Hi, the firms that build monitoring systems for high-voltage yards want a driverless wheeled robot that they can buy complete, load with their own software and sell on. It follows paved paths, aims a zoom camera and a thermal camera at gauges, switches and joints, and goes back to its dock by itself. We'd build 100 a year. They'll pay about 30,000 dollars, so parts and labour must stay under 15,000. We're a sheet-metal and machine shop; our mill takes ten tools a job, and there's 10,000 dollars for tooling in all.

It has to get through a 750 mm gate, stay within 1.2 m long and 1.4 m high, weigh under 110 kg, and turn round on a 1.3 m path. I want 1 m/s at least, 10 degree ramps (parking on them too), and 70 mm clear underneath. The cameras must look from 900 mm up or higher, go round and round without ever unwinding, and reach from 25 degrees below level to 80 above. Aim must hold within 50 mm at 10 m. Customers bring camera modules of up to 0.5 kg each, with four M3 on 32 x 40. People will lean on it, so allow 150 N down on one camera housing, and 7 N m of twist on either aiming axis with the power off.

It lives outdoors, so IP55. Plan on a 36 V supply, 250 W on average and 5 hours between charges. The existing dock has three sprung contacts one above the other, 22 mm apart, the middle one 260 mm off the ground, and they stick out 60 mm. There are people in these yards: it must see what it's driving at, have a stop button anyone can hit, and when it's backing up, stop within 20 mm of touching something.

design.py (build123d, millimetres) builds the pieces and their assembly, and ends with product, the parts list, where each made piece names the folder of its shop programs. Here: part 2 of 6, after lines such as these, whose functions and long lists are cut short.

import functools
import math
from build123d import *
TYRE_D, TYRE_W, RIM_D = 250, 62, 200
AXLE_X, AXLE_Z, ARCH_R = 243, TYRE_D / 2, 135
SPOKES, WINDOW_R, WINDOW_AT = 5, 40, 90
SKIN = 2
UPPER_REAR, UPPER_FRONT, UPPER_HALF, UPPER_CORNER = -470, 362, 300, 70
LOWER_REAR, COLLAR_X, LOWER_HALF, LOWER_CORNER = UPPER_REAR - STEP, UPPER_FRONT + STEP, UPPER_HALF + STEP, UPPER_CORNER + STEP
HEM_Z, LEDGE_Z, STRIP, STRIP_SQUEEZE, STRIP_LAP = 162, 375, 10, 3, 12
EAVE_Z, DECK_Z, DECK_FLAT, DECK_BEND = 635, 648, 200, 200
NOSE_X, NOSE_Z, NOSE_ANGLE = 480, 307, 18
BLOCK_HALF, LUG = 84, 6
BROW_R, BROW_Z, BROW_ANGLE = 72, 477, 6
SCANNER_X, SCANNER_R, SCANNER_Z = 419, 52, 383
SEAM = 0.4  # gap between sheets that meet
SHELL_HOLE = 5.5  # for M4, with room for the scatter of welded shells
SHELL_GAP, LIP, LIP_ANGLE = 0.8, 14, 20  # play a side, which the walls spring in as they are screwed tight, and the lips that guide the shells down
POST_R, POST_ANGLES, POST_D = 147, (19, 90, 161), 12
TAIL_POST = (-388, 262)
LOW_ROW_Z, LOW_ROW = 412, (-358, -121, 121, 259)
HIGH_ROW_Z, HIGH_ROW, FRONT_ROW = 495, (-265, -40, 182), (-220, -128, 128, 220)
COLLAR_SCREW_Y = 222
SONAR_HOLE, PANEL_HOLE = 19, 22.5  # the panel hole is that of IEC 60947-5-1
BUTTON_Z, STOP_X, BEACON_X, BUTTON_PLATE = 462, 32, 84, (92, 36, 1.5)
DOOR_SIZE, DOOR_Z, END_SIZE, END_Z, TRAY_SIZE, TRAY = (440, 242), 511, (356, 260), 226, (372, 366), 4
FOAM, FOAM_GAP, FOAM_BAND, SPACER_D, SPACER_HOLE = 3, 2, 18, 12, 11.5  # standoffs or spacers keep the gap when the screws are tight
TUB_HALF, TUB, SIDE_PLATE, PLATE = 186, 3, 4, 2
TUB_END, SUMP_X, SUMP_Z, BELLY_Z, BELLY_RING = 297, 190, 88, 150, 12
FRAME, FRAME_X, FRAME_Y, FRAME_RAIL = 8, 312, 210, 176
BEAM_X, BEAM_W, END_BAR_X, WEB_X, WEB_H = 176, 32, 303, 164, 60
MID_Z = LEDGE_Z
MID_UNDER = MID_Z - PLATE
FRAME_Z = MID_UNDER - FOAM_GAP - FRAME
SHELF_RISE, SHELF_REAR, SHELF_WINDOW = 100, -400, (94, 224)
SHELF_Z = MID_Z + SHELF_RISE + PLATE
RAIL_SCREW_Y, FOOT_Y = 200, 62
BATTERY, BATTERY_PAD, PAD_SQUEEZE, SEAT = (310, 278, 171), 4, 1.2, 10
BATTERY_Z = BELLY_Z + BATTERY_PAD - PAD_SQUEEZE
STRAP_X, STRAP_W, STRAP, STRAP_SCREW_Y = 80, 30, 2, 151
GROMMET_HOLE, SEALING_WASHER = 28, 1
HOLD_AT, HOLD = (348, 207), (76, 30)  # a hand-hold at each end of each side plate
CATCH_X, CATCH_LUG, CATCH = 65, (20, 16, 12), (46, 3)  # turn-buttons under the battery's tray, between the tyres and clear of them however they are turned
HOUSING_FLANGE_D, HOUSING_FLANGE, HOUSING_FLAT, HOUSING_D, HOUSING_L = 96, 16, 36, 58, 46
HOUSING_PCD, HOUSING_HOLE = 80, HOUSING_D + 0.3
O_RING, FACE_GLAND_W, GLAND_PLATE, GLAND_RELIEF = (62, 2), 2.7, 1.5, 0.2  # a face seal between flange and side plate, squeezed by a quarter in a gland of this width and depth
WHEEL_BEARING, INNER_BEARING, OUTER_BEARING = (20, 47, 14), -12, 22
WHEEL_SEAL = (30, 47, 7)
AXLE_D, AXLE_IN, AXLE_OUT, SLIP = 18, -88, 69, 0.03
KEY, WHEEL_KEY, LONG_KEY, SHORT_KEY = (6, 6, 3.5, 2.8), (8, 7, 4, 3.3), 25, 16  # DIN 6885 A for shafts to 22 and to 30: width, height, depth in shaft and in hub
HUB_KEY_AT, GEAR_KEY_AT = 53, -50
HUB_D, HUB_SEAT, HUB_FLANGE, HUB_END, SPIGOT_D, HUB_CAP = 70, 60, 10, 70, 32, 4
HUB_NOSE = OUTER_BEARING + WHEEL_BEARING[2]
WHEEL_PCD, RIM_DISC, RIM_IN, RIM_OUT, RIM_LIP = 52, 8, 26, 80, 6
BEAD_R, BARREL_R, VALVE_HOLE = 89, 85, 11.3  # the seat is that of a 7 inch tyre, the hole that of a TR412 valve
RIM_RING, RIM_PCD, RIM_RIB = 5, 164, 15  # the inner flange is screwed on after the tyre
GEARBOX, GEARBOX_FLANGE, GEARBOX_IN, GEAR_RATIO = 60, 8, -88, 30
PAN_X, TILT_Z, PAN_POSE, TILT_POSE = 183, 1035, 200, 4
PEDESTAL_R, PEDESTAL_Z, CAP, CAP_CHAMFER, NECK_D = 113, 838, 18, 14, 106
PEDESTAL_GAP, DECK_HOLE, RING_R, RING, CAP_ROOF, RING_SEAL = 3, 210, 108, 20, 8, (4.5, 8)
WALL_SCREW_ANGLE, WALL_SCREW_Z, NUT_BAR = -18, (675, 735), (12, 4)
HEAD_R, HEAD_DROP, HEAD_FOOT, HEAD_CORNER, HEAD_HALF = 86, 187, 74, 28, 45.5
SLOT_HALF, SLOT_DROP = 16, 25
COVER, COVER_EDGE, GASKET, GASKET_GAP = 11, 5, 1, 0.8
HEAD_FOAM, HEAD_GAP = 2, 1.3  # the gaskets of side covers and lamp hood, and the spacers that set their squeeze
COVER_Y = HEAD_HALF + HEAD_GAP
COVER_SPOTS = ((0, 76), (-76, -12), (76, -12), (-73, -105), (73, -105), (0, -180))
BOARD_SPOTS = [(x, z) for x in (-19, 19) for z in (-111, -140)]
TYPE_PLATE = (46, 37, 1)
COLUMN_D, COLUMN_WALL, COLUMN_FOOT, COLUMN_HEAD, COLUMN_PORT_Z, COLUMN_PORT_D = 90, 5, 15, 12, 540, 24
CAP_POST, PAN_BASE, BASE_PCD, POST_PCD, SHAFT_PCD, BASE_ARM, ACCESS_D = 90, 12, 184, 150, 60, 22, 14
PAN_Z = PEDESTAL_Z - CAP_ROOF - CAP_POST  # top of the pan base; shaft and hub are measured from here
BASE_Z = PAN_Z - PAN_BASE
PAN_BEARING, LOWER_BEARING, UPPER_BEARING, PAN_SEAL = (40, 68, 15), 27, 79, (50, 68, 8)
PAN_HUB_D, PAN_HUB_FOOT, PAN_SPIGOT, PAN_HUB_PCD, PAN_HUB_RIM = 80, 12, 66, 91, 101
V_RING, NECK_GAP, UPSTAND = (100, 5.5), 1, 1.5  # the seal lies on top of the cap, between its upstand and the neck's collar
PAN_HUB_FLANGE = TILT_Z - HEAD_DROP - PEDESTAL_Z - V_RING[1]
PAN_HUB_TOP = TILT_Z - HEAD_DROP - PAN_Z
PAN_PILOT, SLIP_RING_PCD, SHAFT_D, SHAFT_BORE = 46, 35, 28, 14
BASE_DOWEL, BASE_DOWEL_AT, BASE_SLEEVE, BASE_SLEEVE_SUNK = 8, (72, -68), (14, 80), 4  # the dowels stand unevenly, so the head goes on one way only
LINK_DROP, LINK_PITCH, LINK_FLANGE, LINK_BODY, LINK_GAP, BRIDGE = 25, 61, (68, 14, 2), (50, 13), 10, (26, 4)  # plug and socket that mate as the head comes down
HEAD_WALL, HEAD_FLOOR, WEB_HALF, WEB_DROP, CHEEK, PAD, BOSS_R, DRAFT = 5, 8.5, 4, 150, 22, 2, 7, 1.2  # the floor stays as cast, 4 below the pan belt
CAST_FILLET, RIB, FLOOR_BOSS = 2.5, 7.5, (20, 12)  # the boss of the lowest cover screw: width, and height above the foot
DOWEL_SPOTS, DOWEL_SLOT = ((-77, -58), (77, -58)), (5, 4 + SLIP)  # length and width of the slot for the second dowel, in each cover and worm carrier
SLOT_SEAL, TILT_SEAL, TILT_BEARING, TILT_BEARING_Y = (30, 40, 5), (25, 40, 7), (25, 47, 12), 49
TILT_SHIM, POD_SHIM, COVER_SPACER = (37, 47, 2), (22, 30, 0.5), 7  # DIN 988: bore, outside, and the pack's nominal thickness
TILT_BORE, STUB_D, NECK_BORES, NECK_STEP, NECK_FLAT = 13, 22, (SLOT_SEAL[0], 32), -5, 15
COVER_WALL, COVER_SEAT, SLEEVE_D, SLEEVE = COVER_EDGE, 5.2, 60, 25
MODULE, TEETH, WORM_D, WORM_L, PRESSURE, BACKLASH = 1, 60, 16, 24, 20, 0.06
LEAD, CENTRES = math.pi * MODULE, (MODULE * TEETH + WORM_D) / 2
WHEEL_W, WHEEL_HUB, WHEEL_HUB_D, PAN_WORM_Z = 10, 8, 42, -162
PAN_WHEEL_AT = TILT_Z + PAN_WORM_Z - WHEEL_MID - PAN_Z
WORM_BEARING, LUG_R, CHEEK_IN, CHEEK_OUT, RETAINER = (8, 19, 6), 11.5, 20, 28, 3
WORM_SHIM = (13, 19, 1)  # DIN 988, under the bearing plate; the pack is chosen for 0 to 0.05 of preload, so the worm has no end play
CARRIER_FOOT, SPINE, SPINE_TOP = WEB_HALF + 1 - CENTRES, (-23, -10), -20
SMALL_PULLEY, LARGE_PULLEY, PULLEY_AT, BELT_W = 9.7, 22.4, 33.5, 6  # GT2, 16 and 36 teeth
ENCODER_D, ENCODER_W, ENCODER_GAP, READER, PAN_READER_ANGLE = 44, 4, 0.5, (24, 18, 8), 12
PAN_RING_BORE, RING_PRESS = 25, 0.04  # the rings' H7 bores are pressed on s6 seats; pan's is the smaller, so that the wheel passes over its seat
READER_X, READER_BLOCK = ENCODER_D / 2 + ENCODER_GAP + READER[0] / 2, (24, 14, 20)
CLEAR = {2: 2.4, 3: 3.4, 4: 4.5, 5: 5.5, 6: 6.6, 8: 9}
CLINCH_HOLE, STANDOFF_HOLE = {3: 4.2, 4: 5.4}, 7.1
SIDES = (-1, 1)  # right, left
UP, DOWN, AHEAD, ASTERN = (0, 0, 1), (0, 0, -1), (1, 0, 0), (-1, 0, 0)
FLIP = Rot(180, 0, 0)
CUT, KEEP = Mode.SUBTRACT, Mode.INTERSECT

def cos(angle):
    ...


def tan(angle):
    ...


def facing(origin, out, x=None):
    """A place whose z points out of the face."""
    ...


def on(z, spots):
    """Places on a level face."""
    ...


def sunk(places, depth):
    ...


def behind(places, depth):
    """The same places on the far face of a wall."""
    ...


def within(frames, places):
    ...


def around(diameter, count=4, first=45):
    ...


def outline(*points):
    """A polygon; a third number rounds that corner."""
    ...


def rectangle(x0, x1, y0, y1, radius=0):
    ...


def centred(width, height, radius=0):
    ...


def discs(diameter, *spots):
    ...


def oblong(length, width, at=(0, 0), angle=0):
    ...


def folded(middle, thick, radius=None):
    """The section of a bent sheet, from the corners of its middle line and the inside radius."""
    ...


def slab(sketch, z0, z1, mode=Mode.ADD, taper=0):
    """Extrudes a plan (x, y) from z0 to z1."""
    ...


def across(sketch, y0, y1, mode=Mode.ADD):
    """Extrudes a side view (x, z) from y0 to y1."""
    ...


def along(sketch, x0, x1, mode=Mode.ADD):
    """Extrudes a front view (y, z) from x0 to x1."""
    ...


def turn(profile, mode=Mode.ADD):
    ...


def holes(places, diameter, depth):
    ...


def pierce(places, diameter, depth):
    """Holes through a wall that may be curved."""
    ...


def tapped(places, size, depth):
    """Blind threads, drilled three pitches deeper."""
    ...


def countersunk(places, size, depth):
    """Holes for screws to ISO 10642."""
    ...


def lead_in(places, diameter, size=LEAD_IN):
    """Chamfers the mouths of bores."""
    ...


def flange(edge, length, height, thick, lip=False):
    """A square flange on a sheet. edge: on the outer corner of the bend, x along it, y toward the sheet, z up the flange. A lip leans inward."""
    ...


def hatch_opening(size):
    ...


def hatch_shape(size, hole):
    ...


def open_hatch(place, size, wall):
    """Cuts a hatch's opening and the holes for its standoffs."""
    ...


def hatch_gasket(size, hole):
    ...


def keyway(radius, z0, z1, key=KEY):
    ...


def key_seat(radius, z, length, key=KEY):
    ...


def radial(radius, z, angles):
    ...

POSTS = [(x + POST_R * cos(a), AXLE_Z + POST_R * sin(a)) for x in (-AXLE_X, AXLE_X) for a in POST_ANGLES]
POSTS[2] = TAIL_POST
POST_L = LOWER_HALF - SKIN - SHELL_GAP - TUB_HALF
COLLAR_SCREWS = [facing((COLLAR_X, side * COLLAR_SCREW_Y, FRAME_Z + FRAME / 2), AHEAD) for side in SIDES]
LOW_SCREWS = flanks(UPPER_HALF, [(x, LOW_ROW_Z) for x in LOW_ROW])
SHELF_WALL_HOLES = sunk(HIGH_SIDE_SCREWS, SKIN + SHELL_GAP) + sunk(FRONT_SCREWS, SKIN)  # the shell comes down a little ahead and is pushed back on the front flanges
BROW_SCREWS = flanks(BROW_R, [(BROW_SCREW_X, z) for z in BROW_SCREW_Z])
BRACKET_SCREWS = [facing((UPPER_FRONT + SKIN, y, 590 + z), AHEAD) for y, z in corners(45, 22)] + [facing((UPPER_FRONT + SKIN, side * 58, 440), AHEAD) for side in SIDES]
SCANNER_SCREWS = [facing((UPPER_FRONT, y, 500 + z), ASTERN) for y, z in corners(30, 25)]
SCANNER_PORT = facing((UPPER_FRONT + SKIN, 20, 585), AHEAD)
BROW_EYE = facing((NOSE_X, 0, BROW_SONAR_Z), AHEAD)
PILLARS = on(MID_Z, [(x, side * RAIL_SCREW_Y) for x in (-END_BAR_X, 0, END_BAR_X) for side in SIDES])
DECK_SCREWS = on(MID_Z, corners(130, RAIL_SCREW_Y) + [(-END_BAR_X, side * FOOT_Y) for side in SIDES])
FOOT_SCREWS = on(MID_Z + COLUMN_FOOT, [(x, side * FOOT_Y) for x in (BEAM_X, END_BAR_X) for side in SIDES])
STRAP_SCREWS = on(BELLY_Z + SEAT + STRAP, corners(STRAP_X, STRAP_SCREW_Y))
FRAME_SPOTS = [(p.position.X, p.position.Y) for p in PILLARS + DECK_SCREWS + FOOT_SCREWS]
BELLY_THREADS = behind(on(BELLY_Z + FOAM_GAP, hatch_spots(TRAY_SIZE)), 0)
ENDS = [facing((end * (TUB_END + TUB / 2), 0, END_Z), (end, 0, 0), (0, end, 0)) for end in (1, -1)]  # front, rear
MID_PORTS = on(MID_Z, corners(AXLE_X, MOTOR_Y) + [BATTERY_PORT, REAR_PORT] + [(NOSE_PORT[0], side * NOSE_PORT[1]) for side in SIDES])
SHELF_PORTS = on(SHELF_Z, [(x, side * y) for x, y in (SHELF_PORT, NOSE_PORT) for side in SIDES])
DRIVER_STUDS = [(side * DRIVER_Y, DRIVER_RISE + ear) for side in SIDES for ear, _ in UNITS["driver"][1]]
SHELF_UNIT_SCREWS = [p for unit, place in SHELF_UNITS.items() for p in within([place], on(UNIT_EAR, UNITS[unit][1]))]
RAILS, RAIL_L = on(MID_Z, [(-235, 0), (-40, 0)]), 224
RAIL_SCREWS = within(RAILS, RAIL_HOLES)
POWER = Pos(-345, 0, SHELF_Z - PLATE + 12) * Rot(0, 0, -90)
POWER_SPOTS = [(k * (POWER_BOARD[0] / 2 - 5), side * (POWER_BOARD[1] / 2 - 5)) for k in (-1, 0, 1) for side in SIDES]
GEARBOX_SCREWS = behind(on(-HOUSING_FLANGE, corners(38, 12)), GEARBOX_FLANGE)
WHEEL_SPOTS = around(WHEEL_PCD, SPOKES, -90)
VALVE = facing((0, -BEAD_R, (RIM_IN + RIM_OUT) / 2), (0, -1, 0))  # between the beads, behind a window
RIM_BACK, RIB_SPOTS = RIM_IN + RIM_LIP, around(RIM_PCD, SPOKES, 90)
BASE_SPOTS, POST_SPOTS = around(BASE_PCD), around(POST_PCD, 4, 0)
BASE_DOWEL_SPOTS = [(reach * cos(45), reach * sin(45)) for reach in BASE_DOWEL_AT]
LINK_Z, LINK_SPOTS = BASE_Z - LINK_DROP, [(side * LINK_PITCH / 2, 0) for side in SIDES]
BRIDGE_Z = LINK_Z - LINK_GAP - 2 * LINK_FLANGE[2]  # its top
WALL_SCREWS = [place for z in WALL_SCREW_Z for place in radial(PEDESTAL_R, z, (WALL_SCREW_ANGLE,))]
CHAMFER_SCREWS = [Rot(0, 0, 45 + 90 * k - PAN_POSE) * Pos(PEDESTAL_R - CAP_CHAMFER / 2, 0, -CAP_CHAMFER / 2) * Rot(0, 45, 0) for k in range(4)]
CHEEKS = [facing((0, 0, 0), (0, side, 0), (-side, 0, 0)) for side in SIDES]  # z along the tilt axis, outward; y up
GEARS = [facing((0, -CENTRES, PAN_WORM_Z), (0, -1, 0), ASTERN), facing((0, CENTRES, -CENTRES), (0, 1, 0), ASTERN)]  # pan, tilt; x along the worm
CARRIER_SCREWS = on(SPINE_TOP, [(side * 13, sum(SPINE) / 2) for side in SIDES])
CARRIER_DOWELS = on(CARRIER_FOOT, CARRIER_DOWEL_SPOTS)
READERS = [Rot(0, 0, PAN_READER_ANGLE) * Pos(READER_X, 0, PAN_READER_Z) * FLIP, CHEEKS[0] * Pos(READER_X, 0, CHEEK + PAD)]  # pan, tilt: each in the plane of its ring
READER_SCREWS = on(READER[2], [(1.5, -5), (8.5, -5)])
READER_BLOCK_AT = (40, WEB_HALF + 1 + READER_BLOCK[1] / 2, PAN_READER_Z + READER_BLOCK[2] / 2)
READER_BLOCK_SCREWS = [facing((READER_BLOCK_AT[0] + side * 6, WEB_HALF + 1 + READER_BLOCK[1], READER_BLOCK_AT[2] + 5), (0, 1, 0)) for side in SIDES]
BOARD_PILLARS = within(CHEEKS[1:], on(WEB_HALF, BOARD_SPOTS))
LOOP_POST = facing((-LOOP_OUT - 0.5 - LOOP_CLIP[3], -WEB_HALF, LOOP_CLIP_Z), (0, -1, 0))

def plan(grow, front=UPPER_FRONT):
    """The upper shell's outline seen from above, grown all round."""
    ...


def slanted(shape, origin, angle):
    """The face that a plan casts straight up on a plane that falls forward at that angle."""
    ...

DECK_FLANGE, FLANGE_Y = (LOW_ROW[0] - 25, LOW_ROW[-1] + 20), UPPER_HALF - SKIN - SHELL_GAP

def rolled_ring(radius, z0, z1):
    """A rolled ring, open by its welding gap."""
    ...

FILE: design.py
def make_scanner_bracket():
    half, foot, top, bend = BROW_R - SKIN, LEDGE_Z + 3, DECK_Z - 7, 2 * SKIN + 1
    x = UPPER_FRONT
    with BuildPart() as part:
        along(rectangle(bend - half, half - bend, foot + bend, top), x, x + SKIN)
        for side in SIDES:
            flange(facing((x, side * half, (foot + 2 * bend + top) / 2), AHEAD, (0, 0, side)), top - foot - 2 * bend, 14, SKIN)
            across(outline((x + 10, BROW_Z - 30), (x + 14, BROW_Z - 30), (x + 14, BROW_Z - 7, 12), (x + 44, BROW_Z - 7), (x + 44, top - 4), (x + 24, top), (x + 10, top)), side * (half - SKIN), side * half)
        flange(facing((x, 0, foot), AHEAD, (0, 1, 0)), 2 * (SCANNER_R + 8), 14, SKIN)
        slab(discs(2 * (SCANNER_R + 8), (SCANNER_X, 0)) & rectangle(SCANNER_X, NOSE_X, -half, half), foot, foot + SKIN)
        slab(rectangle(x + 10, SCANNER_X, -SCANNER_R - 8, SCANNER_R + 8), foot, foot + SKIN)
        holes(BRACKET_SCREWS, CLEAR[4], SKIN)
        holes(SCANNER_SCREWS, CLEAR[5], SKIN)
        holes([SCANNER_PORT], GROMMET_HOLE, SKIN)
        holes(BROW_SCREWS, CLINCH_HOLE[4], 2 * SKIN)
    return part.part


def brow_plan(radius):
    return (discs(2 * radius, (NOSE_X - BROW_R, 0)) & rectangle(NOSE_X - BROW_R, NOSE_X, -radius, radius)) + rectangle(UPPER_FRONT + SEAM, NOSE_X - BROW_R, -radius, radius)


def make_brow():
    under = lambda x: DECK_Z - SKIN - SKIN / cos(BROW_ANGLE) - (x - UPPER_FRONT) * tan(BROW_ANGLE)
    with BuildPart() as part:
        slab(brow_plan(BROW_R) - brow_plan(BROW_R - SKIN), BROW_Z, DECK_Z)
        across(outline((UPPER_FRONT, under(UPPER_FRONT)), (NOSE_X + 1, under(NOSE_X + 1)), (NOSE_X + 1, DECK_Z), (UPPER_FRONT, DECK_Z)), -BLOCK_HALF, BLOCK_HALF, CUT)
        pierce(BROW_SCREWS, CLEAR[4], SKIN)
        pierce([BROW_EYE], SONAR_HOLE, SKIN)
    return part.part


def make_brow_cap():
    face, up = slanted(brow_plan(BROW_R), (UPPER_FRONT, 0, DECK_Z - SKIN), BROW_ANGLE)
    with BuildPart() as part:
        extrude(face, SKIN, dir=-up)
    return part.part


# ================================================================ pedestal
def make_pedestal():
    with BuildPart() as part:
        add(rolled_ring(PEDESTAL_R, DECK_Z + PEDESTAL_GAP, PEDESTAL_Z - CAP))
        pierce(WALL_SCREWS, CLEAR[4], SKIN)
    return part.part


NUT_BAR_AT, NUT_BAR_ENDS = math.sqrt((PEDESTAL_R - SKIN) ** 2 - (NUT_BAR[0] / 2) ** 2), (WALL_SCREW_Z[0] - 6, WALL_SCREW_Z[1] + 6)
NUT_BAR_HOLES = [facing((NUT_BAR_AT, 0, z), AHEAD) for z in WALL_SCREW_Z]


def make_nut_bar():
    """Takes the two screws in the pedestal's wall"""
    width, thick = NUT_BAR
    with BuildPart() as part:
        slab(rectangle(NUT_BAR_AT - thick, NUT_BAR_AT, -width / 2, width / 2), *NUT_BAR_ENDS)
        holes(NUT_BAR_HOLES, 4, thick)
    return part.part


CAP_BORE = PAN_HUB_D + 3
CAP_PROFILE = [(CAP_BORE / 2, -CAP_ROOF), (CAP_BORE / 2, UPSTAND), (CAP_BORE / 2 + 2, UPSTAND), (CAP_BORE / 2 + 2, 0), (PEDESTAL_R, 0, CAP_CHAMFER), (PEDESTAL_R, -CAP), (PEDESTAL_R - 5, -CAP), (PEDESTAL_R - 13, -CAP_ROOF)]
CHAMFER_WALL = 8


def make_pedestal_cap():
    with BuildPart() as part:
        turn(CAP_PROFILE)
        pierce(CHAMFER_SCREWS, 4, CHAMFER_WALL - 2)
        holes(on(0, POST_SPOTS), 4, CAP_ROOF)
        holes(on(0, BASE_SPOTS), ACCESS_D, CAP_ROOF)
    return part.part


# ================================================================ chassis
BELLY_THREAD = 7.5


def make_side_plate():
    end, low, belly, heel = TUB_END + 5, SUMP_Z - TUB - 2, BELLY_Z - TRAY - 1, SUMP_X - 5
    (tail_x, tail_z), (nose_x, nose_z), (hold_x, hold_z) = TAIL_POST, POSTS[3], HOLD_AT
    with BuildPart() as part:
        across(outline((-end, FRAME_Z), (-end, tail_z + 35, 20), (tail_x - 13, tail_z + 12, 8), (tail_x - 13, hold_z - 27, 20), (-end, hold_z - 27, 10),
                       (-end, low, 6), (-heel, low, 6), (18 - heel, belly, 6), (heel - 18, belly, 6), (heel, low, 6), (end, low, 6),
                       (end, nose_z - 30, 20), (nose_x + 13, nose_z - 12, 8), (nose_x + 13, hold_z + 32, 20), (end, hold_z + 32, 10), (end, FRAME_Z)), 0, SIDE_PLATE)
        across(Sketch() + [oblong(*HOLD, (side * hold_x, hold_z)) for side in SIDES], 0, SIDE_PLATE, CUT)
        across(discs(POST_D + 0.3, *POSTS), 0, SIDE_PLATE, CUT)
        for x in (-AXLE_X, AXLE_X):
            across(discs(HOUSING_HOLE, (x, AXLE_Z)), 0, SIDE_PLATE, CUT)
            across(discs(CLEAR[8], *[(x + u, AXLE_Z + v) for u, v in around(HOUSING_PCD)]), 0, SIDE_PLATE, CUT)
    return part.part


def make_tub_half():
    """The trough of one pair of drives; each comes out, leaning, through the hatch in its end."""
    sump = SUMP_Z - TUB / 2
    with BuildPart() as part:
        across(folded([(TUB_END, FRAME_Z), (TUB_END, sump), (SUMP_X, sump), (SUMP_X, BELLY_Z + FOAM_GAP + BELLY_RING)], TUB), -TUB_HALF, TUB_HALF)
        open_hatch(ENDS[0], END_SIZE, TUB)
    return part.part


def make_end_cover():
    """Carries and cools the two drivers of its end."""
    with BuildPart() as part:
        slab(hatch_shape(END_SIZE, CLEAR[4]), 0, PLATE)
        holes(on(PLATE, DRIVER_STUDS), 4, PLATE)
    return part.part


def make_end_gasket():
    return hatch_gasket(END_SIZE, STANDOFF_HOLE)


def make_belly_ring():
    with BuildPart() as part:
        slab(centred(2 * SUMP_X - TUB, 2 * TUB_HALF) - hatch_opening(TRAY_SIZE), BELLY_Z + FOAM_GAP, BELLY_Z + FOAM_GAP + BELLY_RING)
        tapped(BELLY_THREADS, 5, BELLY_THREAD)
    return part.part


def make_cross_beam():
    """The web under each beam of the top frame."""
    with BuildPart() as part:
        along(rectangle(-TUB_HALF, TUB_HALF, FRAME_Z - WEB_H, FRAME_Z), WEB_X - SIDE_PLATE / 2, WEB_X + SIDE_PLATE / 2)
    return part.part


def frame_plan():
    """A bay for the battery and one for each pair of drives."""
    bay, end = BEAM_X - BEAM_W / 2, END_BAR_X - 9
    rim = rectangle(-FRAME_X, FRAME_X, -FRAME_Y, FRAME_Y, 10)
    return rim - [rectangle(x0, x1, -FRAME_RAIL, FRAME_RAIL, 6) for x0, x1 in ((-bay, bay), (bay + BEAM_W, end), (-end, -bay - BEAM_W))]


def make_top_frame():
    tip, y = COLLAR_X - SKIN, COLLAR_SCREW_Y
    with BuildPart() as part:
        slab(frame_plan(), FRAME_Z, FRAME_Z + FRAME)
        for side in SIDES:
            slab(outline((FRAME_X - 60, side * FRAME_Y), (FRAME_X, side * (y + 7)), (tip, side * (y + 7)), (tip, side * (y - 7)), (FRAME_X, side * (FRAME_RAIL + 4)), (FRAME_X - 15, side * (FRAME_RAIL + 4))), FRAME_Z, FRAME_Z + FRAME)
        holes(PILLARS + DECK_SCREWS + sunk(FOOT_SCREWS, COLUMN_FOOT), 6, 3 * FRAME)
        tapped(sunk(COLLAR_SCREWS, SKIN), 4, 10)
    return part.part


def make_deck_gasket():
    """A band along the screws; it holds their spacers."""
    half = FOAM_BAND / 2
    bays = [rectangle(x0 + half, x1 - half, half - RAIL_SCREW_Y, RAIL_SCREW_Y - half, 4) for x0, x1 in ((-END_BAR_X, BEAM_X), (BEAM_X, END_BAR_X))]
    with BuildPart() as part:
        slab(centred(2 * (END_BAR_X + half), 2 * (RAIL_SCREW_Y + half), half) - bays - discs(SPACER_HOLE, *FRAME_SPOTS), 0, FOAM)
    return part.part


def make_battery_tray():
    with BuildPart() as part:
        slab(hatch_shape(TRAY_SIZE, SHELL_HOLE + 0.5), BELLY_Z - TRAY, BELLY_Z)
    return part.part


def make_tray_gasket():
    return hatch_gasket(TRAY_SIZE, SPACER_HOLE)


def make_catch_lug():
    length, width, height = CATCH_LUG
    with BuildPart() as part:
        slab(centred(width, length), 0, height)
        holes(on(height, [(0, 0)]), 6, height)
    return part.part


def make_tray_catch():
    """Carries the tray while its screws are out, until a jack is under it; then it is slackened and turned aside."""
    (length, thick), width = CATCH, CATCH_LUG[1]
    with BuildPart() as part:
        slab(oblong(length, width, ((length - width) / 2, 0)) - discs(CLEAR[6]), -thick, 0)
    return part.part


def make_battery_seat():
    length, width, _ = BATTERY
    with BuildPart() as part:
        slab(centred(length + 16, 2 * STRAP_SCREW_Y + 20, 10) - centred(length + 2, width + 2, 3), BELLY_Z, BELLY_Z + SEAT)
        holes(sunk(STRAP_SCREWS, STRAP), 6, SEAT)
    return part.part


def make_battery_pad():
    with BuildPart() as part:
        slab(centred(BATTERY[0] - 10, BATTERY[1] - 10, 10) - centred(BATTERY[0] - 40, BATTERY[1] - 40, 4), 0, BATTERY_PAD)
    return part.part


def make_battery_strap():
    leg, tip = BATTERY[1] / 2 + 3, STRAP_SCREW_Y + 10
    foot, top = BELLY_Z + SEAT + STRAP / 2, BATTERY_Z + BATTERY[2] + STRAP / 2
    with BuildPart() as part:
        along(folded([(-tip, foot), (-leg, foot), (-leg, top), (leg, top), (leg, foot), (tip, foot)], STRAP), -STRAP_W / 2, STRAP_W / 2)
        holes(on(foot + STRAP / 2, [(0, side * STRAP_SCREW_Y) for side in SIDES]), CLEAR[6], STRAP)
    return part.part


POST_PROFILE = [(0, 0), (0, POST_L), (POST_D / 2, POST_L, 1.5), (POST_D / 2, 0)]


def make_skirt_post():
    with BuildPart() as part:
        turn(POST_PROFILE)
        tapped([Pos(0, 0, POST_L)], 4, 10)
    return part.part


def make_middle_deck():
    wall, bend, (rear, front) = FLANGE_Y, 2 * PLATE + 1, DECK_FLANGE
    with BuildPart() as part:
        slab(plan(-SKIN - 0.5), MID_UNDER, MID_Z)
        for side in SIDES:
            slab(rectangle(rear - 4, front + 4, side * (wall - bend - 2), side * UPPER_HALF), MID_UNDER, MID_Z, CUT)
            slab(rectangle(rear, front, side * (wall - bend - 2), side * (wall - bend)), MID_UNDER, MID_Z)
            flange(facing(((rear + front) / 2, side * wall, MID_UNDER), UP, (-side, 0, 0)), front - rear, LOW_ROW_Z + 12 - MID_UNDER, PLATE, lip=True)
        holes(LOW_SCREWS, CLINCH_HOLE[4], SKIN + SHELL_GAP + PLATE)
        holes(PILLARS + DECK_SCREWS + sunk(FOOT_SCREWS, COLUMN_FOOT), CLEAR[6], PLATE)
        holes(RAIL_SCREWS, CLINCH_HOLE[4], 2 * PLATE)
        holes(MID_PORTS, GROMMET_HOLE, PLATE)
    return part.part


def make_shelf():
    wall, front, bend, under = FLANGE_Y, UPPER_FRONT - SKIN, 2 * PLATE + 1, SHELF_Z - PLATE
    height, flat = HIGH_ROW_Z + 12 - under, UPPER_HALF - UPPER_CORNER
    runs = [(HIGH_ROW[0] - 60, STOP_X - 30), (BEACON_X + 30, HIGH_ROW[-1] + 60)]
    with BuildPart() as part:
        slab(outline((SHELF_REAR, bend + 4 - wall, 20), (front - 9, bend + 4 - wall, 60), (front - 9, wall - bend - 4, 60), (SHELF_REAR, wall - bend - 4, 20)), under, SHELF_Z)
        slab(Sketch() + [rectangle(STOP_X - 26, BEACON_X + 26, side * UPPER_HALF, side * (UPPER_HALF - 62), 8) for side in SIDES], under, SHELF_Z, CUT)  # the buttons pass here as the shell comes down
        for side in SIDES:
            for x0, x1 in runs:
                slab(rectangle(x0, x1, side * (wall - bend - 4), side * (wall - bend)), under, SHELF_Z)
                flange(facing(((x0 + x1) / 2, side * wall, under), UP, (-side, 0, 0)), x1 - x0, height, PLATE, lip=True)
            y0, y1 = FRONT_ROW[2] - 12, flat
            slab(rectangle(front - 20, front - bend, side * y0, side * y1), under, SHELF_Z)
            flange(facing((front, side * (y0 + y1) / 2, under), UP, (0, 1, 0)), y1 - y0, height, PLATE, lip=True)
        slab(rectangle(SHELF_REAR - 4, SHELF_REAR, -flat, flat), under, SHELF_Z)
        flange(facing((SHELF_REAR - 4 - bend, 0, under), UP, (0, -1, 0)), 2 * flat, 15, PLATE)
        extrude(RAILS[0] * Pos(0, 0, SHELF_RISE) * centred(*SHELF_WINDOW, 8), PLATE, mode=CUT)  # fuse and terminals are reached here
        holes(within([POWER], on(0, POWER_SPOTS)), CLINCH_HOLE[3], 20)
        holes(SHELF_WALL_HOLES, CLINCH_HOLE[4], PLATE)
        holes(sunk(PILLARS, MID_Z - SHELF_Z), CLEAR[6], PLATE)
        holes(SHELF_UNIT_SCREWS, CLINCH_HOLE[4], 2 * PLATE)
        holes(SHELF_PORTS, GROMMET_HOLE, PLATE)
        holes([Pos(PAN_X, 0, SHELF_Z)], DECK_HOLE, PLATE)
        slab(Sketch() + [oblong(130, 36, (x, side * 245)) for x in (-290, -110) for side in SIDES], under, SHELF_Z, CUT)  # air passes here
    return part.part


def make_column_foot():
    with BuildPart() as part:
        slab(rectangle(PAN_X - COLUMN_D / 2 - 12, FRAME_X + 3, -FOOT_Y - 13, FOOT_Y + 13, 12), MID_Z, MID_Z + COLUMN_FOOT)
        holes(FOOT_SCREWS, CLEAR[6], COLUMN_FOOT)
        holes([Pos(PAN_X, 0, MID_Z + COLUMN_FOOT)], COLUMN_D - 20, COLUMN_FOOT)
    return part.part


COLUMN_PORTS = radial(COLUMN_D / 2, COLUMN_PORT_Z, (180,))


def make_column_tube():
    with BuildPart() as part:
        slab(discs(COLUMN_D) - discs(COLUMN_D - 2 * COLUMN_WALL), MID_Z + COLUMN_FOOT, BASE_Z - COLUMN_HEAD)
        pierce(COLUMN_PORTS, COLUMN_PORT_D, 8)
    return part.part


def spider(*arms):
    """A hub with four arms for each (length across, width, angle)."""
    with BuildSketch() as sketch:
        Circle(COLUMN_D / 2 + 12)
        for length, width, angle in arms:
            for turned in (0, 90):
                SlotOverall(length + width, width, rotation=angle + turned)
    return sketch.sketch


def make_column_head():
    with BuildPart() as part:
        slab(spider((BASE_PCD, BASE_ARM, 45)) - discs(SHAFT_PCD + 14), BASE_Z - COLUMN_HEAD, BASE_Z)
        holes(on(BASE_Z, BASE_SPOTS), 8, COLUMN_HEAD)
        holes(on(BASE_Z, BASE_DOWEL_SPOTS), BASE_DOWEL, COLUMN_HEAD)
    return part.part


def make_socket_bridge():
    """Welded across the column; it carries the head's socket."""
    (width, thick), bore = BRIDGE, COLUMN_D - 2 * COLUMN_WALL
    with BuildPart() as part:
        slab((discs(bore - 0.1) & centred(bore, width)) - centred(LINK_BODY[0] + 1, LINK_BODY[1] + 1, 2), BRIDGE_Z - thick, BRIDGE_Z)
        holes(on(BRIDGE_Z, LINK_SPOTS), 3, thick)
    return part.part


# ================================================================ wheel drive
CIRCLIP_D, CIRCLIP_W = 49.5, 1.85  # groove to DIN 472 for a bore of 47
HOUSING_PROFILE = [(21, -HOUSING_FLANGE, 0.5), (21, INNER_BEARING), (WHEEL_BEARING[1] / 2, INNER_BEARING), (WHEEL_BEARING[1] / 2, HOUSING_L, 0.8), (HOUSING_D / 2, HOUSING_L, 1),
                   (HOUSING_D / 2, -GLAND_RELIEF), (O_RING[0] / 2, -GLAND_RELIEF), (O_RING[0] / 2, -GLAND_PLATE), (HOUSING_FLANGE_D / 2, -GLAND_PLATE, 0.5), (HOUSING_FLANGE_D / 2, -HOUSING_FLANGE, 0.5)]


def below_flat():
    return rectangle(-HOUSING_FLANGE_D, HOUSING_FLANGE_D, -HOUSING_FLANGE_D, -HOUSING_FLAT)


def make_bearing_housing():
    with BuildPart() as part:
        turn(HOUSING_PROFILE)
        slab(discs(CIRCLIP_D), HUB_NOSE, HUB_NOSE + CIRCLIP_W, CUT)
        slab(below_flat(), -HOUSING_FLANGE, 0, CUT)
        holes(on(0, around(HOUSING_PCD)), 8, HOUSING_FLANGE)
        holes(sunk(GEARBOX_SCREWS, GEARBOX_FLANGE), 5, HOUSING_FLANGE)
    return part.part


def make_gland_plate():
    """Bonded on the flange, it is the outer wall of the O-ring's groove, which no cutter reaches beside the spigot, and bears metal to metal"""
    with BuildPart() as part:
        slab(discs(HOUSING_FLANGE_D - 1) - discs(O_RING[0] + 2 * FACE_GLAND_W) - below_flat(), -GLAND_PLATE, 0)
        holes(on(0, around(HOUSING_PCD)), CLEAR[8], GLAND_PLATE)
    return part.part


JOURNAL_R, AXLE_R = WHEEL_BEARING[0] / 2 + 0.005, (AXLE_D - SLIP) / 2
AXLE_PROFILE = [(0, AXLE_IN), (0, AXLE_OUT), (AXLE_R, AXLE_OUT, 0.8), (AXLE_R, HUB_NOSE - 0.5), (JOURNAL_R, HUB_NOSE - 0.5, 0.5), (JOURNAL_R, OUTER_BEARING), (12.5, OUTER_BEARING, 0.3),
                (12.5, INNER_BEARING + WHEEL_BEARING[2], 0.3), (JOURNAL_R, INNER_BEARING + WHEEL_BEARING[2]), (JOURNAL_R, INNER_BEARING - 0.5, 0.5), (AXLE_R, INNER_BEARING - 0.5), (AXLE_R, AXLE_IN, 0.8)]
AXLE_THREAD = 19


def make_axle():
    with BuildPart() as part:
        turn(AXLE_PROFILE)
        for z in (GEAR_KEY_AT, HUB_KEY_AT):
            key_seat(AXLE_D / 2, z, LONG_KEY)
        tapped([Pos(0, 0, AXLE_OUT), Pos(0, 0, AXLE_IN) * FLIP], 6, AXLE_THREAD)
    return part.part

HUB_PROFILE = [(AXLE_D / 2, HUB_NOSE, 0.5), (AXLE_D / 2, HUB_END, 0.5), (SPIGOT_D / 2 - SLIP, HUB_END, 0.8), (SPIGOT_D / 2 - SLIP, HUB_SEAT), (HUB_D / 2, HUB_SEAT, 0.5),
               (HUB_D / 2, HUB_SEAT - HUB_FLANGE, 0.5), (WHEEL_SEAL[0] / 2, HUB_SEAT - HUB_FLANGE), (WHEEL_SEAL[0] / 2, HUB_NOSE, 1)]


def make_hub():
    with BuildPart() as part:
        turn(HUB_PROFILE)
        keyway(AXLE_D / 2, HUB_NOSE, HUB_END)
        holes(on(HUB_SEAT, WHEEL_SPOTS), 6, HUB_FLANGE)
    return part.part


HUB_CAP_PROFILE = [(CLEAR[6] / 2, 0), (CLEAR[6] / 2, HUB_CAP), (SPIGOT_D / 2 - 0.5, HUB_CAP, 1.5), (SPIGOT_D / 2 - 0.5, 0)]


def make_hub_cap():
    with BuildPart() as part:
        turn(HUB_CAP_PROFILE)
    return part.part


RECESS_D, SPOKE_FACE, SPOKE_BACK = 70, RIM_OUT - 2, RIM_OUT - 13
RIM_PROFILE = [(SPIGOT_D / 2, HUB_SEAT, 0.5), (SPIGOT_D / 2, HUB_SEAT + RIM_DISC), (RECESS_D / 2, HUB_SEAT + RIM_DISC), (RECESS_D / 2 + 2, SPOKE_FACE), (BARREL_R + 3, SPOKE_FACE), (BARREL_R + 5, RIM_OUT),
               (RIM_D / 2, RIM_OUT, 1), (RIM_D / 2, RIM_OUT - RIM_LIP), (BEAD_R, RIM_OUT - RIM_LIP), (BEAD_R, RIM_BACK, 1),
               (BARREL_R + 0.7, RIM_BACK), (BARREL_R, SPOKE_BACK - 3), (BARREL_R - 3, SPOKE_BACK), (RECESS_D / 2 + 12, SPOKE_BACK), (RECESS_D / 2 + 5, HUB_SEAT)]
RIB_THREAD = 14


def rim_ribs(back):
    """One behind each spoke, for the ring's screws"""
    slab(discs(RIM_RIB, *RIB_SPOTS) & discs(2 * BEAD_R - 2), SPOKE_BACK + 1, back, taper=DRAFT)


def rim_windows():
    """Five lens-shaped openings between the spokes, one of them straight down."""
    with BuildSketch() as sketch:
        with Locations(*around(2 * WINDOW_AT, SPOKES, -90)):
            Circle(WINDOW_R)
        Circle(BARREL_R - 0.5, mode=KEEP)
        fillet(sketch.vertices(), 4)
    return sketch.sketch


def make_rim():
    with BuildPart() as part:
        turn(RIM_PROFILE)
        rim_ribs(RIM_BACK)
        tapped(behind(on(RIM_BACK, RIB_SPOTS), 0), 6, RIB_THREAD)
        pierce([VALVE], VALVE_HOLE, BEAD_R - BARREL_R)
        slab(rim_windows(), HUB_SEAT, RIM_OUT, CUT, taper=DRAFT)
        holes(on(HUB_SEAT + RIM_DISC, WHEEL_SPOTS), CLEAR[6], RIM_DISC)
    return part.part


def make_rim_ring():
    """The inner flange. It only retains the bead: the air is held between tyre and barrel"""
    with BuildPart() as part:
        slab(discs(RIM_D) - discs(RIM_PCD - RIM_RIB - 2) - discs(CLEAR[6], *RIB_SPOTS), RIM_BACK - RIM_RING, RIM_BACK)
    return part.part


# ================================================================ pan axis
PILOT_DEPTH, PAN_FLANGE_D, PAN_FLANGE, LOCK_RING = 4, 76, 10, 9
LOCK_AT = UPPER_BEARING + PAN_BEARING[2]
PAN_RING_AT = PAN_WHEEL_AT + WHEEL_HUB + WHEEL_W
PAN_TOP, PAN_KEY_AT = PAN_RING_AT + ENCODER_W, (PAN_WHEEL_AT + PAN_RING_AT) / 2
SEAT_R, SHAFT_R = PAN_BEARING[0] / 2, (SHAFT_D - SLIP) / 2
PAN_RING_R, TILT_RING_R = ((bore + RING_PRESS) / 2 for bore in (PAN_RING_BORE, SHAFT_D))
PAN_SHAFT_PROFILE = [(11.5, -PILOT_DEPTH), (11.5, 36), (SHAFT_BORE / 2, 40), (SHAFT_BORE / 2, PAN_TOP, 1), (PAN_RING_R, PAN_TOP, 0.5), (PAN_RING_R, PAN_RING_AT),
                     (SHAFT_R, PAN_RING_AT, 0.4), (SHAFT_R, PAN_WHEEL_AT), (18.5, PAN_WHEEL_AT, 0.5),
                     (18.5, LOCK_AT + LOCK_RING + 1), (SEAT_R, LOCK_AT + LOCK_RING + 1, 1), (SEAT_R, LOWER_BEARING), (PAN_SEAL[0] / 2, LOWER_BEARING, 1), (PAN_SEAL[0] / 2, PAN_FLANGE),
                     (PAN_FLANGE_D / 2, PAN_FLANGE, 0.5), (PAN_FLANGE_D / 2, 0, 0.5), (PAN_PILOT / 2 - SLIP, 0), (PAN_PILOT / 2 - SLIP, -PILOT_DEPTH, 0.5)]
LOCK_RELIEF = (37.8, LOCK_AT - 3, LOCK_AT)
SHAFT_SCREWS = behind(on(0, around(SHAFT_PCD)), PAN_BASE)
SLIP_RING_SPOTS = around(SLIP_RING_PCD, 3, 90)


def dowel_slot():
    """The first dowel centres the base; the second, in this slot, clocks it."""
    return oblong(BASE_DOWEL + 2, BASE_DOWEL + SLIP, BASE_DOWEL_SPOTS[1], 45)


def make_pan_base():
    with BuildPart() as part:
        slab(spider((BASE_PCD, BASE_ARM, 45), (POST_PCD, 14, 0)), BASE_Z, PAN_Z)
        holes([Pos(0, 0, PAN_Z)], PAN_PILOT, PAN_BASE)
        lead_in([Pos(0, 0, PAN_Z)], PAN_PILOT)
        holes(on(PAN_Z, BASE_SPOTS), CLEAR[8], PAN_BASE)
        holes(on(PAN_Z, BASE_SPOTS), BASE_SLEEVE[0] + 0.1, BASE_SLEEVE_SUNK)
        holes(on(PAN_Z, BASE_DOWEL_SPOTS[:1]), BASE_DOWEL + SLIP, PAN_BASE)
        slab(dowel_slot(), BASE_Z, PAN_Z, CUT)
        holes(on(PAN_Z, LINK_SPOTS), 3, PAN_BASE)
        holes(on(PAN_Z, around(SHAFT_PCD)), CLEAR[5], PAN_BASE)
        holes(on(PAN_Z, POST_SPOTS), CLEAR[4], PAN_BASE)
    return part.part


def make_base_sleeve():
    """Leads a base screw from the cap's hole down to its thread."""
    diameter, length = BASE_SLEEVE
    return make_sleeve(CLEAR[8], diameter, 0, length)


def make_pan_shaft():
    with BuildPart() as part:
        turn(PAN_SHAFT_PROFILE)
        slab(discs(2 * SEAT_R + 1) - discs(LOCK_RELIEF[0]), *LOCK_RELIEF[1:], CUT)
        key_seat(SHAFT_D / 2, PAN_KEY_AT, SHORT_KEY, WHEEL_KEY)
        holes(on(PAN_FLANGE, around(SHAFT_PCD)), 5, PAN_FLANGE)
        tapped(behind(on(0, SLIP_RING_SPOTS), PILOT_DEPTH), 3, 7)
    return part.part


PAN_CIRCLIP_D, PAN_CIRCLIP_W = 71, 2.65  # groove to DIN 472 for a bore of 68
PAN_HUB_PROFILE = [(PAN_BEARING[1] / 2, PAN_HUB_FOOT, 0.8), (PAN_BEARING[1] / 2, LOCK_AT), (30.5, LOCK_AT), (30.5, PAN_HUB_TOP + PILOT_DEPTH), (PAN_SPIGOT / 2 - SLIP, PAN_HUB_TOP + PILOT_DEPTH, 0.5),
                   (PAN_SPIGOT / 2 - SLIP, PAN_HUB_TOP), (PAN_HUB_RIM / 2, PAN_HUB_TOP, 0.3), (PAN_HUB_RIM / 2, PAN_HUB_TOP - PAN_HUB_FLANGE, 0.3), (PAN_HUB_D / 2, PAN_HUB_TOP - PAN_HUB_FLANGE), (PAN_HUB_D / 2, PAN_HUB_FOOT, 1)]
PAN_HUB_SCREWS = behind(on(PAN_HUB_TOP, around(PAN_HUB_PCD)), PAN_HUB_FLANGE)


def make_pan_hub():
    with BuildPart() as part:
        turn(PAN_HUB_PROFILE)
        slab(discs(PAN_CIRCLIP_D), LOWER_BEARING - PAN_CIRCLIP_W, LOWER_BEARING, CUT)
        countersunk(PAN_HUB_SCREWS, 4, PAN_HUB_FLANGE)
    return part.part


NECK_COLLAR = TILT_Z - HEAD_DROP - PEDESTAL_Z - NECK_GAP
NECK_COLLAR_PROFILE = [(PAN_HUB_RIM / 2 + 0.05, -NECK_COLLAR), (PAN_HUB_RIM / 2 + 0.05, 0, 0.3), (NECK_D / 2, 0, 0.3), (NECK_D / 2, -NECK_COLLAR)]
NECK_COLLAR_SCREW = facing((-NECK_D / 2, 0, -2.8), ASTERN)


def make_neck_collar():
    """The neck: a skirt on the hub's flange, which throws the rain clear of the V-ring."""
    with BuildPart() as part:
        turn(NECK_COLLAR_PROFILE)
        pierce([NECK_COLLAR_SCREW], 3, 2)
    return part.part


SPACER_L = UPPER_BEARING - LOWER_BEARING - PAN_BEARING[2]
SPACER_PROFILE = [(31, 0), (31, SPACER_L), (PAN_BEARING[1] / 2 - 0.1, SPACER_L, 0.5), (PAN_BEARING[1] / 2 - 0.1, 0, 0.5)]


def make_pan_spacer():
    with BuildPart() as part:
        turn(SPACER_PROFILE)
    return part.part


PAN_SLEEVE_PROFILE = [(SEAT_R + 0.1, 0, 0.5), (SEAT_R + 0.1, SPACER_L, 0.5), (SEAT_R + 3.5, SPACER_L, 0.3), (SEAT_R + 3.5, 0, 0.3)]


def make_pan_sleeve():
    """As long as the spacer, between the inner rings: the press and the lock ring bear through it, not through the balls."""
    with BuildPart() as part:
        turn(PAN_SLEEVE_PROFILE)
    return part.part


# ================================================================ head housing; built with z along the tilt axis, y up
def shield_shape(inset):
    """The housing seen along the tilt axis: round above, narrowing toward the foot."""
    radius, foot, drop = HEAD_R - inset, HEAD_FOOT - inset, HEAD_DROP - inset
    with BuildSketch() as sketch:
        with BuildLine():
            CenterArc((0, 0), radius, 0, 180)
            for side in SIDES:
                TangentArc((side * radius, 0), (side * foot, -drop), tangent=(0, -1))
            Line((-foot, -drop), (foot, -drop))
        make_face()
        fillet(sketch.vertices().group_by(Axis.Y)[0], HEAD_CORNER - inset)
    return sketch.sketch


def head_room():
    """The hollow at its mouth: inside the wall, round the screw and dowel bosses."""
    with BuildSketch() as sketch:
        add(shield_shape(HEAD_WALL + 1) & rectangle(-HEAD_R, HEAD_R, HEAD_FLOOR - HEAD_DROP, HEAD_R))
        for x, y in COVER_SPOTS[:-1] + DOWEL_SPOTS:
            add(oblong(4 * BOSS_R, 2 * BOSS_R, (x + math.copysign(BOSS_R, x), y)) if x else oblong(4 * BOSS_R, 2 * BOSS_R, (x, y + BOSS_R), 90), mode=CUT)
        add(discs(FLOOR_BOSS[0], (0, FLOOR_BOSS[1] - FLOOR_BOSS[0] / 2 - HEAD_DROP)), mode=CUT)
        offset(amount=-4)
        offset(amount=4)
    return sketch.sketch


def slot_shape():
    return rectangle(-HEAD_R - 20, HEAD_R + 20, -SLOT_DROP, HEAD_R + 20)


HEAD_FRAME = CHEEKS[1]  # places the housing in the head
CARRIER_PAD = (2 * CHEEK_OUT + 4, 14)
HEAD_PADS = {1: [(*CARRIER_PAD, (0, -CENTRES + sum(SPINE) / 2)), (READER_BLOCK[0] + 2, 14, (-READER_BLOCK_AT[0], READER_BLOCK_SCREWS[0].position.Z))], -1: [(*CARRIER_PAD, (0, PAN_WORM_Z - sum(SPINE) / 2))]}
DOWEL_DEPTH = 6.5


def cheek_pad():
    """Seat of the slot's seal and of the tilt encoder's reader."""
    return discs(SLOT_SEAL[1] + 14) + oblong(104, 26)


def housing_places(frames, places):
    return within([HEAD_FRAME.inverse()], within(frames, places))


def hollow(mouth, z0, z1, taper):
    """A cast pocket from z0 to its floor at z1, with draft and a fillet round the floor."""
    with BuildPart() as part:
        slab(mouth, z0, z1, taper=taper)
        fillet(part.edges().group_by(Axis.Z)[-1 if z1 > z0 else 0], CAST_FILLET)
    return part.part


@functools.cache
def housing_body(stock=0):
    """The casting without its slot and holes; stock is added on the faces that are machined."""
    cheek = shield_shape(HEAD_WALL / 2) & rectangle(-HEAD_R, HEAD_R, -SLOT_DROP - 6.5, HEAD_R)
    window = shield_shape(HEAD_WALL + 5) & rectangle(-HEAD_R, HEAD_R, HEAD_FLOOR + RIB - HEAD_DROP, -WEB_DROP)
    with BuildPart() as part:
        for side in SIDES:
            face = side * (HEAD_HALF + stock)
            slab(shield_shape(0), 0, face, taper=DRAFT)
            slab(rectangle(HEAD_CORNER - HEAD_FOOT, HEAD_FOOT - HEAD_CORNER, -HEAD_DROP - 1.5 * stock, 6 - HEAD_DROP), 0, face, taper=DRAFT if stock else 0)  # seat on the hub
            add(hollow(head_room(), face, side * WEB_HALF, DRAFT), mode=CUT)
            slab(window, side * (WEB_HALF + 1), 0, CUT, taper=DRAFT)
        for side in SIDES:
            slab(cheek, 0, side * CHEEK, taper=DRAFT)
            slab(cheek_pad(), side * (CHEEK - 1), side * (CHEEK + PAD + stock), taper=DRAFT)
            for length, width, at in HEAD_PADS[side]:
                slab(oblong(length, width, at), 0, side * (WEB_HALF + 1 + stock), taper=DRAFT)
    return part.part


WEB_PORTS = [(14, (0, -WEB_DROP + 6), 44), (18, (-55, -94), 40), (22, (58, -75), 40)]


def web_ports():
    return Sketch() + [oblong(length, width, at, 90) for width, at, length in WEB_PORTS]


SLOT_PASSAGE = NECK_BORES[1] + 3


def make_head_housing():
    floor = facing((0, -HEAD_DROP, 0), (0, -1, 0))
    with BuildPart() as part:
        add(housing_body())
        slab(slot_shape(), -SLOT_HALF, SLOT_HALF, CUT)
        slab(web_ports(), -WEB_HALF - 2, WEB_HALF + 2, CUT)
        slab(discs(SLOT_PASSAGE), -HEAD_HALF, HEAD_HALF, CUT)
        holes([floor], PAN_SPIGOT, HEAD_FLOOR + RIB + 1)
        lead_in([floor], PAN_SPIGOT)
        holes(within([floor], on(0, around(PAN_HUB_PCD))), 4, HEAD_FLOOR + 2)
        for face in (Pos(0, 0, HEAD_HALF), Rot(0, 180, 0) * Pos(0, 0, HEAD_HALF)):
            tapped(within([face], on(0, COVER_SPOTS[:-1])), 4, 12)
            tapped(within([face], on(0, COVER_SPOTS[-1:])), 4, 8)
            holes(within([face], on(0, DOWEL_SPOTS)), 4, 7)
            holes(sunk([face], HEAD_HALF - CHEEK - PAD), *SLOT_SEAL[1:])
            lead_in(sunk([face], HEAD_HALF - CHEEK - PAD), SLOT_SEAL[1])
        holes(housing_places(GEARS, sunk(CARRIER_SCREWS, SPINE_TOP - CARRIER_FOOT)), 4, 2 * WEB_HALF + 3)
        holes(housing_places(GEARS, CARRIER_DOWELS), 4, 2 * WEB_HALF + 3)
        holes(housing_places([Location()], sunk(READER_BLOCK_SCREWS, READER_BLOCK[1])), 3, 2 * WEB_HALF + 3)
        holes(housing_places([Location()], BOARD_PILLARS + [LOOP_POST]), 3, 2 * WEB_HALF + 3)
        holes(housing_places(READERS[1:], sunk(READER_SCREWS, READER[2])), 3, CHEEK + PAD - SLOT_HALF)
    return part.part


def make_reader_block():
    """Holds the pan encoder's reader in the plane of its ring; built in the head's frame"""
    with BuildPart() as part:
        with Locations(READER_BLOCK_AT):
            Box(*READER_BLOCK)
        holes(READER_BLOCK_SCREWS, CLEAR[3], READER_BLOCK[1])
        tapped(within(READERS[:1], sunk(READER_SCREWS, READER[2])), 3, 7)
    return part.part


def make_cover_gasket():
    """Soft, so that the cover's corners stay down between its screws; it holds their spacers"""
    with BuildPart() as part:
        slab(shield_shape(1) - head_room(), 0, HEAD_FOAM)
        holes(on(HEAD_FOAM, COVER_SPOTS), COVER_SPACER - 0.3, HEAD_FOAM)
        holes(on(HEAD_FOAM, DOWEL_SPOTS), CLEAR[4], HEAD_FOAM)
    return part.part


BEARING_TOP = TILT_BEARING_Y + TILT_BEARING[2] - COVER_Y
# Diameter and depth. Each bearing stops the shaft one way: the left one is pressed to the floor of an N7 seat, the right one slides in an H7 seat against shims.
# These are chosen for 0 to 0.05 of preload, so the shaft has no end play; 40 degrees of warmth change that by 0.02.
BEARING_SEATS = {-1: (TILT_BEARING[1] + 0.02, BEARING_TOP + TILT_SHIM[2]), 1: (TILT_BEARING[1] - 0.02, BEARING_TOP)}
SEAL_TOP, BOSS_RELIEF, TYPE_PLATE_THREAD, COVER_DOWEL_DEPTH = BEARING_TOP + TILT_SHIM[2] + TILT_SEAL[2], 4, 6, 6


@functools.cache
def cover_body(stock=0):
    """The casting, from its joint face outward; the flask parts at the floor of the hollow."""
    floor = COVER - COVER_WALL
    with BuildPart() as part:
        slab(shield_shape(1), floor - 0.5, COVER)
        fillet(part.edges().group_by(Axis.Z)[-1], COVER_EDGE)
        split(bisect_by=Plane.XY.offset(floor))
        slab(shield_shape(1), floor, -stock, taper=DRAFT)
        add(hollow(head_room(), -stock, floor, 3 * DRAFT), mode=CUT)
        slab(discs(SLEEVE_D), COVER - 1, SLEEVE, taper=3 * DRAFT)
        slab(discs(SLEEVE_D - 3), floor, -stock, taper=2 * DRAFT)
        slab(discs(11, *BOARD_SPOTS), floor, -stock, taper=3 * DRAFT)
    return part.part


def side_cover(side):
    """The front dowel sets the cover; the rear one, in a slot along the line of both, clocks it."""
    seat, depth = BEARING_SEATS[side]
    front, rear = DOWEL_SPOTS[::side]
    with BuildPart() as part:
        add(cover_body())
        slab(discs(seat), 0, depth, CUT)
        slab(discs(TILT_SEAL[1]), 0, SEAL_TOP, CUT)
        lead_in([FLIP], seat)
        lead_in([Pos(0, 0, depth) * FLIP], TILT_SEAL[1])
        slab(discs(TILT_SEAL[0] + 5), 0, SLEEVE, CUT)
        holes(on(COVER, COVER_SPOTS), CLEAR[4], COVER)
        holes(on(COVER, COVER_SPOTS), 7.5, COVER - COVER_SEAT)
        holes(behind(on(0, [front]), 0), 4, COVER_DOWEL_DEPTH)
        slab(oblong(*DOWEL_SLOT, rear), 0, COVER_DOWEL_DEPTH, CUT)
        if side > 0:
            tapped(on(COVER, BOARD_SPOTS), 3, TYPE_PLATE_THREAD)
        else:
            holes(behind(on(0, BOARD_SPOTS), 0), 14, BOSS_RELIEF)  # room for the pan motor
    return part.part


def make_right_cover():
    return side_cover(-1)


def make_left_cover():
    return side_cover(1)


def make_type_plate():
    length, height, thick = TYPE_PLATE
    middle = (BOARD_SPOTS[0][1] + BOARD_SPOTS[1][1]) / 2
    with BuildPart() as part:
        slab(rectangle(-length / 2, length / 2, middle - height / 2, middle + height / 2, 3) - discs(CLEAR[3], *BOARD_SPOTS), 0, thick)
    return part.part


# ================================================================ worm drive, the same for pan and tilt
WORM_TIP, WORM_ROOT, WORM_JOURNAL = WORM_D / 2 + MODULE, WORM_D / 2 - 1.25 * MODULE, WORM_BEARING[0] / 2
WORM_END, WORM_SHOULDER = PULLEY_AT + 15, CHEEK_OUT - WORM_SHIM[2] - WORM_BEARING[2]
WORM_PROFILE = [(0, -CHEEK_IN - WORM_BEARING[2]), (0, WORM_END), (WORM_JOURNAL - 0.01, WORM_END, 0.5), (WORM_JOURNAL - 0.01, CHEEK_OUT + 1), (WORM_JOURNAL, CHEEK_OUT + 0.5), (WORM_JOURNAL, WORM_SHOULDER), (5.5, WORM_SHOULDER),
                (5.5, WORM_L / 2), (WORM_TIP, WORM_L / 2, 2), (WORM_TIP, -WORM_L / 2, 2), (5.5, -WORM_L / 2), (5.5, -CHEEK_IN), (WORM_JOURNAL, -CHEEK_IN), (WORM_JOURNAL, -CHEEK_IN - WORM_BEARING[2], 0.5)]
WORM_GAP = LEAD / 2 - 2 * 1.25 * MODULE * tan(PRESSURE)  # width of the groove at its root


def make_worm():
    """Single start, right hand; it locks itself."""
    over = WORM_TIP + 0.3
    mouth = WORM_GAP / 2 + (over - WORM_ROOT) * tan(PRESSURE)
    section = Plane.XZ * outline((WORM_ROOT, -WORM_GAP / 2), (over, -mouth), (over, mouth), (WORM_ROOT, WORM_GAP / 2))
    groove = sweep(section, Helix(LEAD, LEAD, WORM_D / 2), is_frenet=True)
    with BuildPart() as part:
        turn(WORM_PROFILE)
        for k in range(-5, 4):
            add(Pos(0, 0, (k + 0.5) * LEAD) * groove, mode=CUT)
    return part.part


WHEEL_R, WHEEL_RIM = MODULE * TEETH / 2, MODULE * (TEETH / 2 + 1.5)
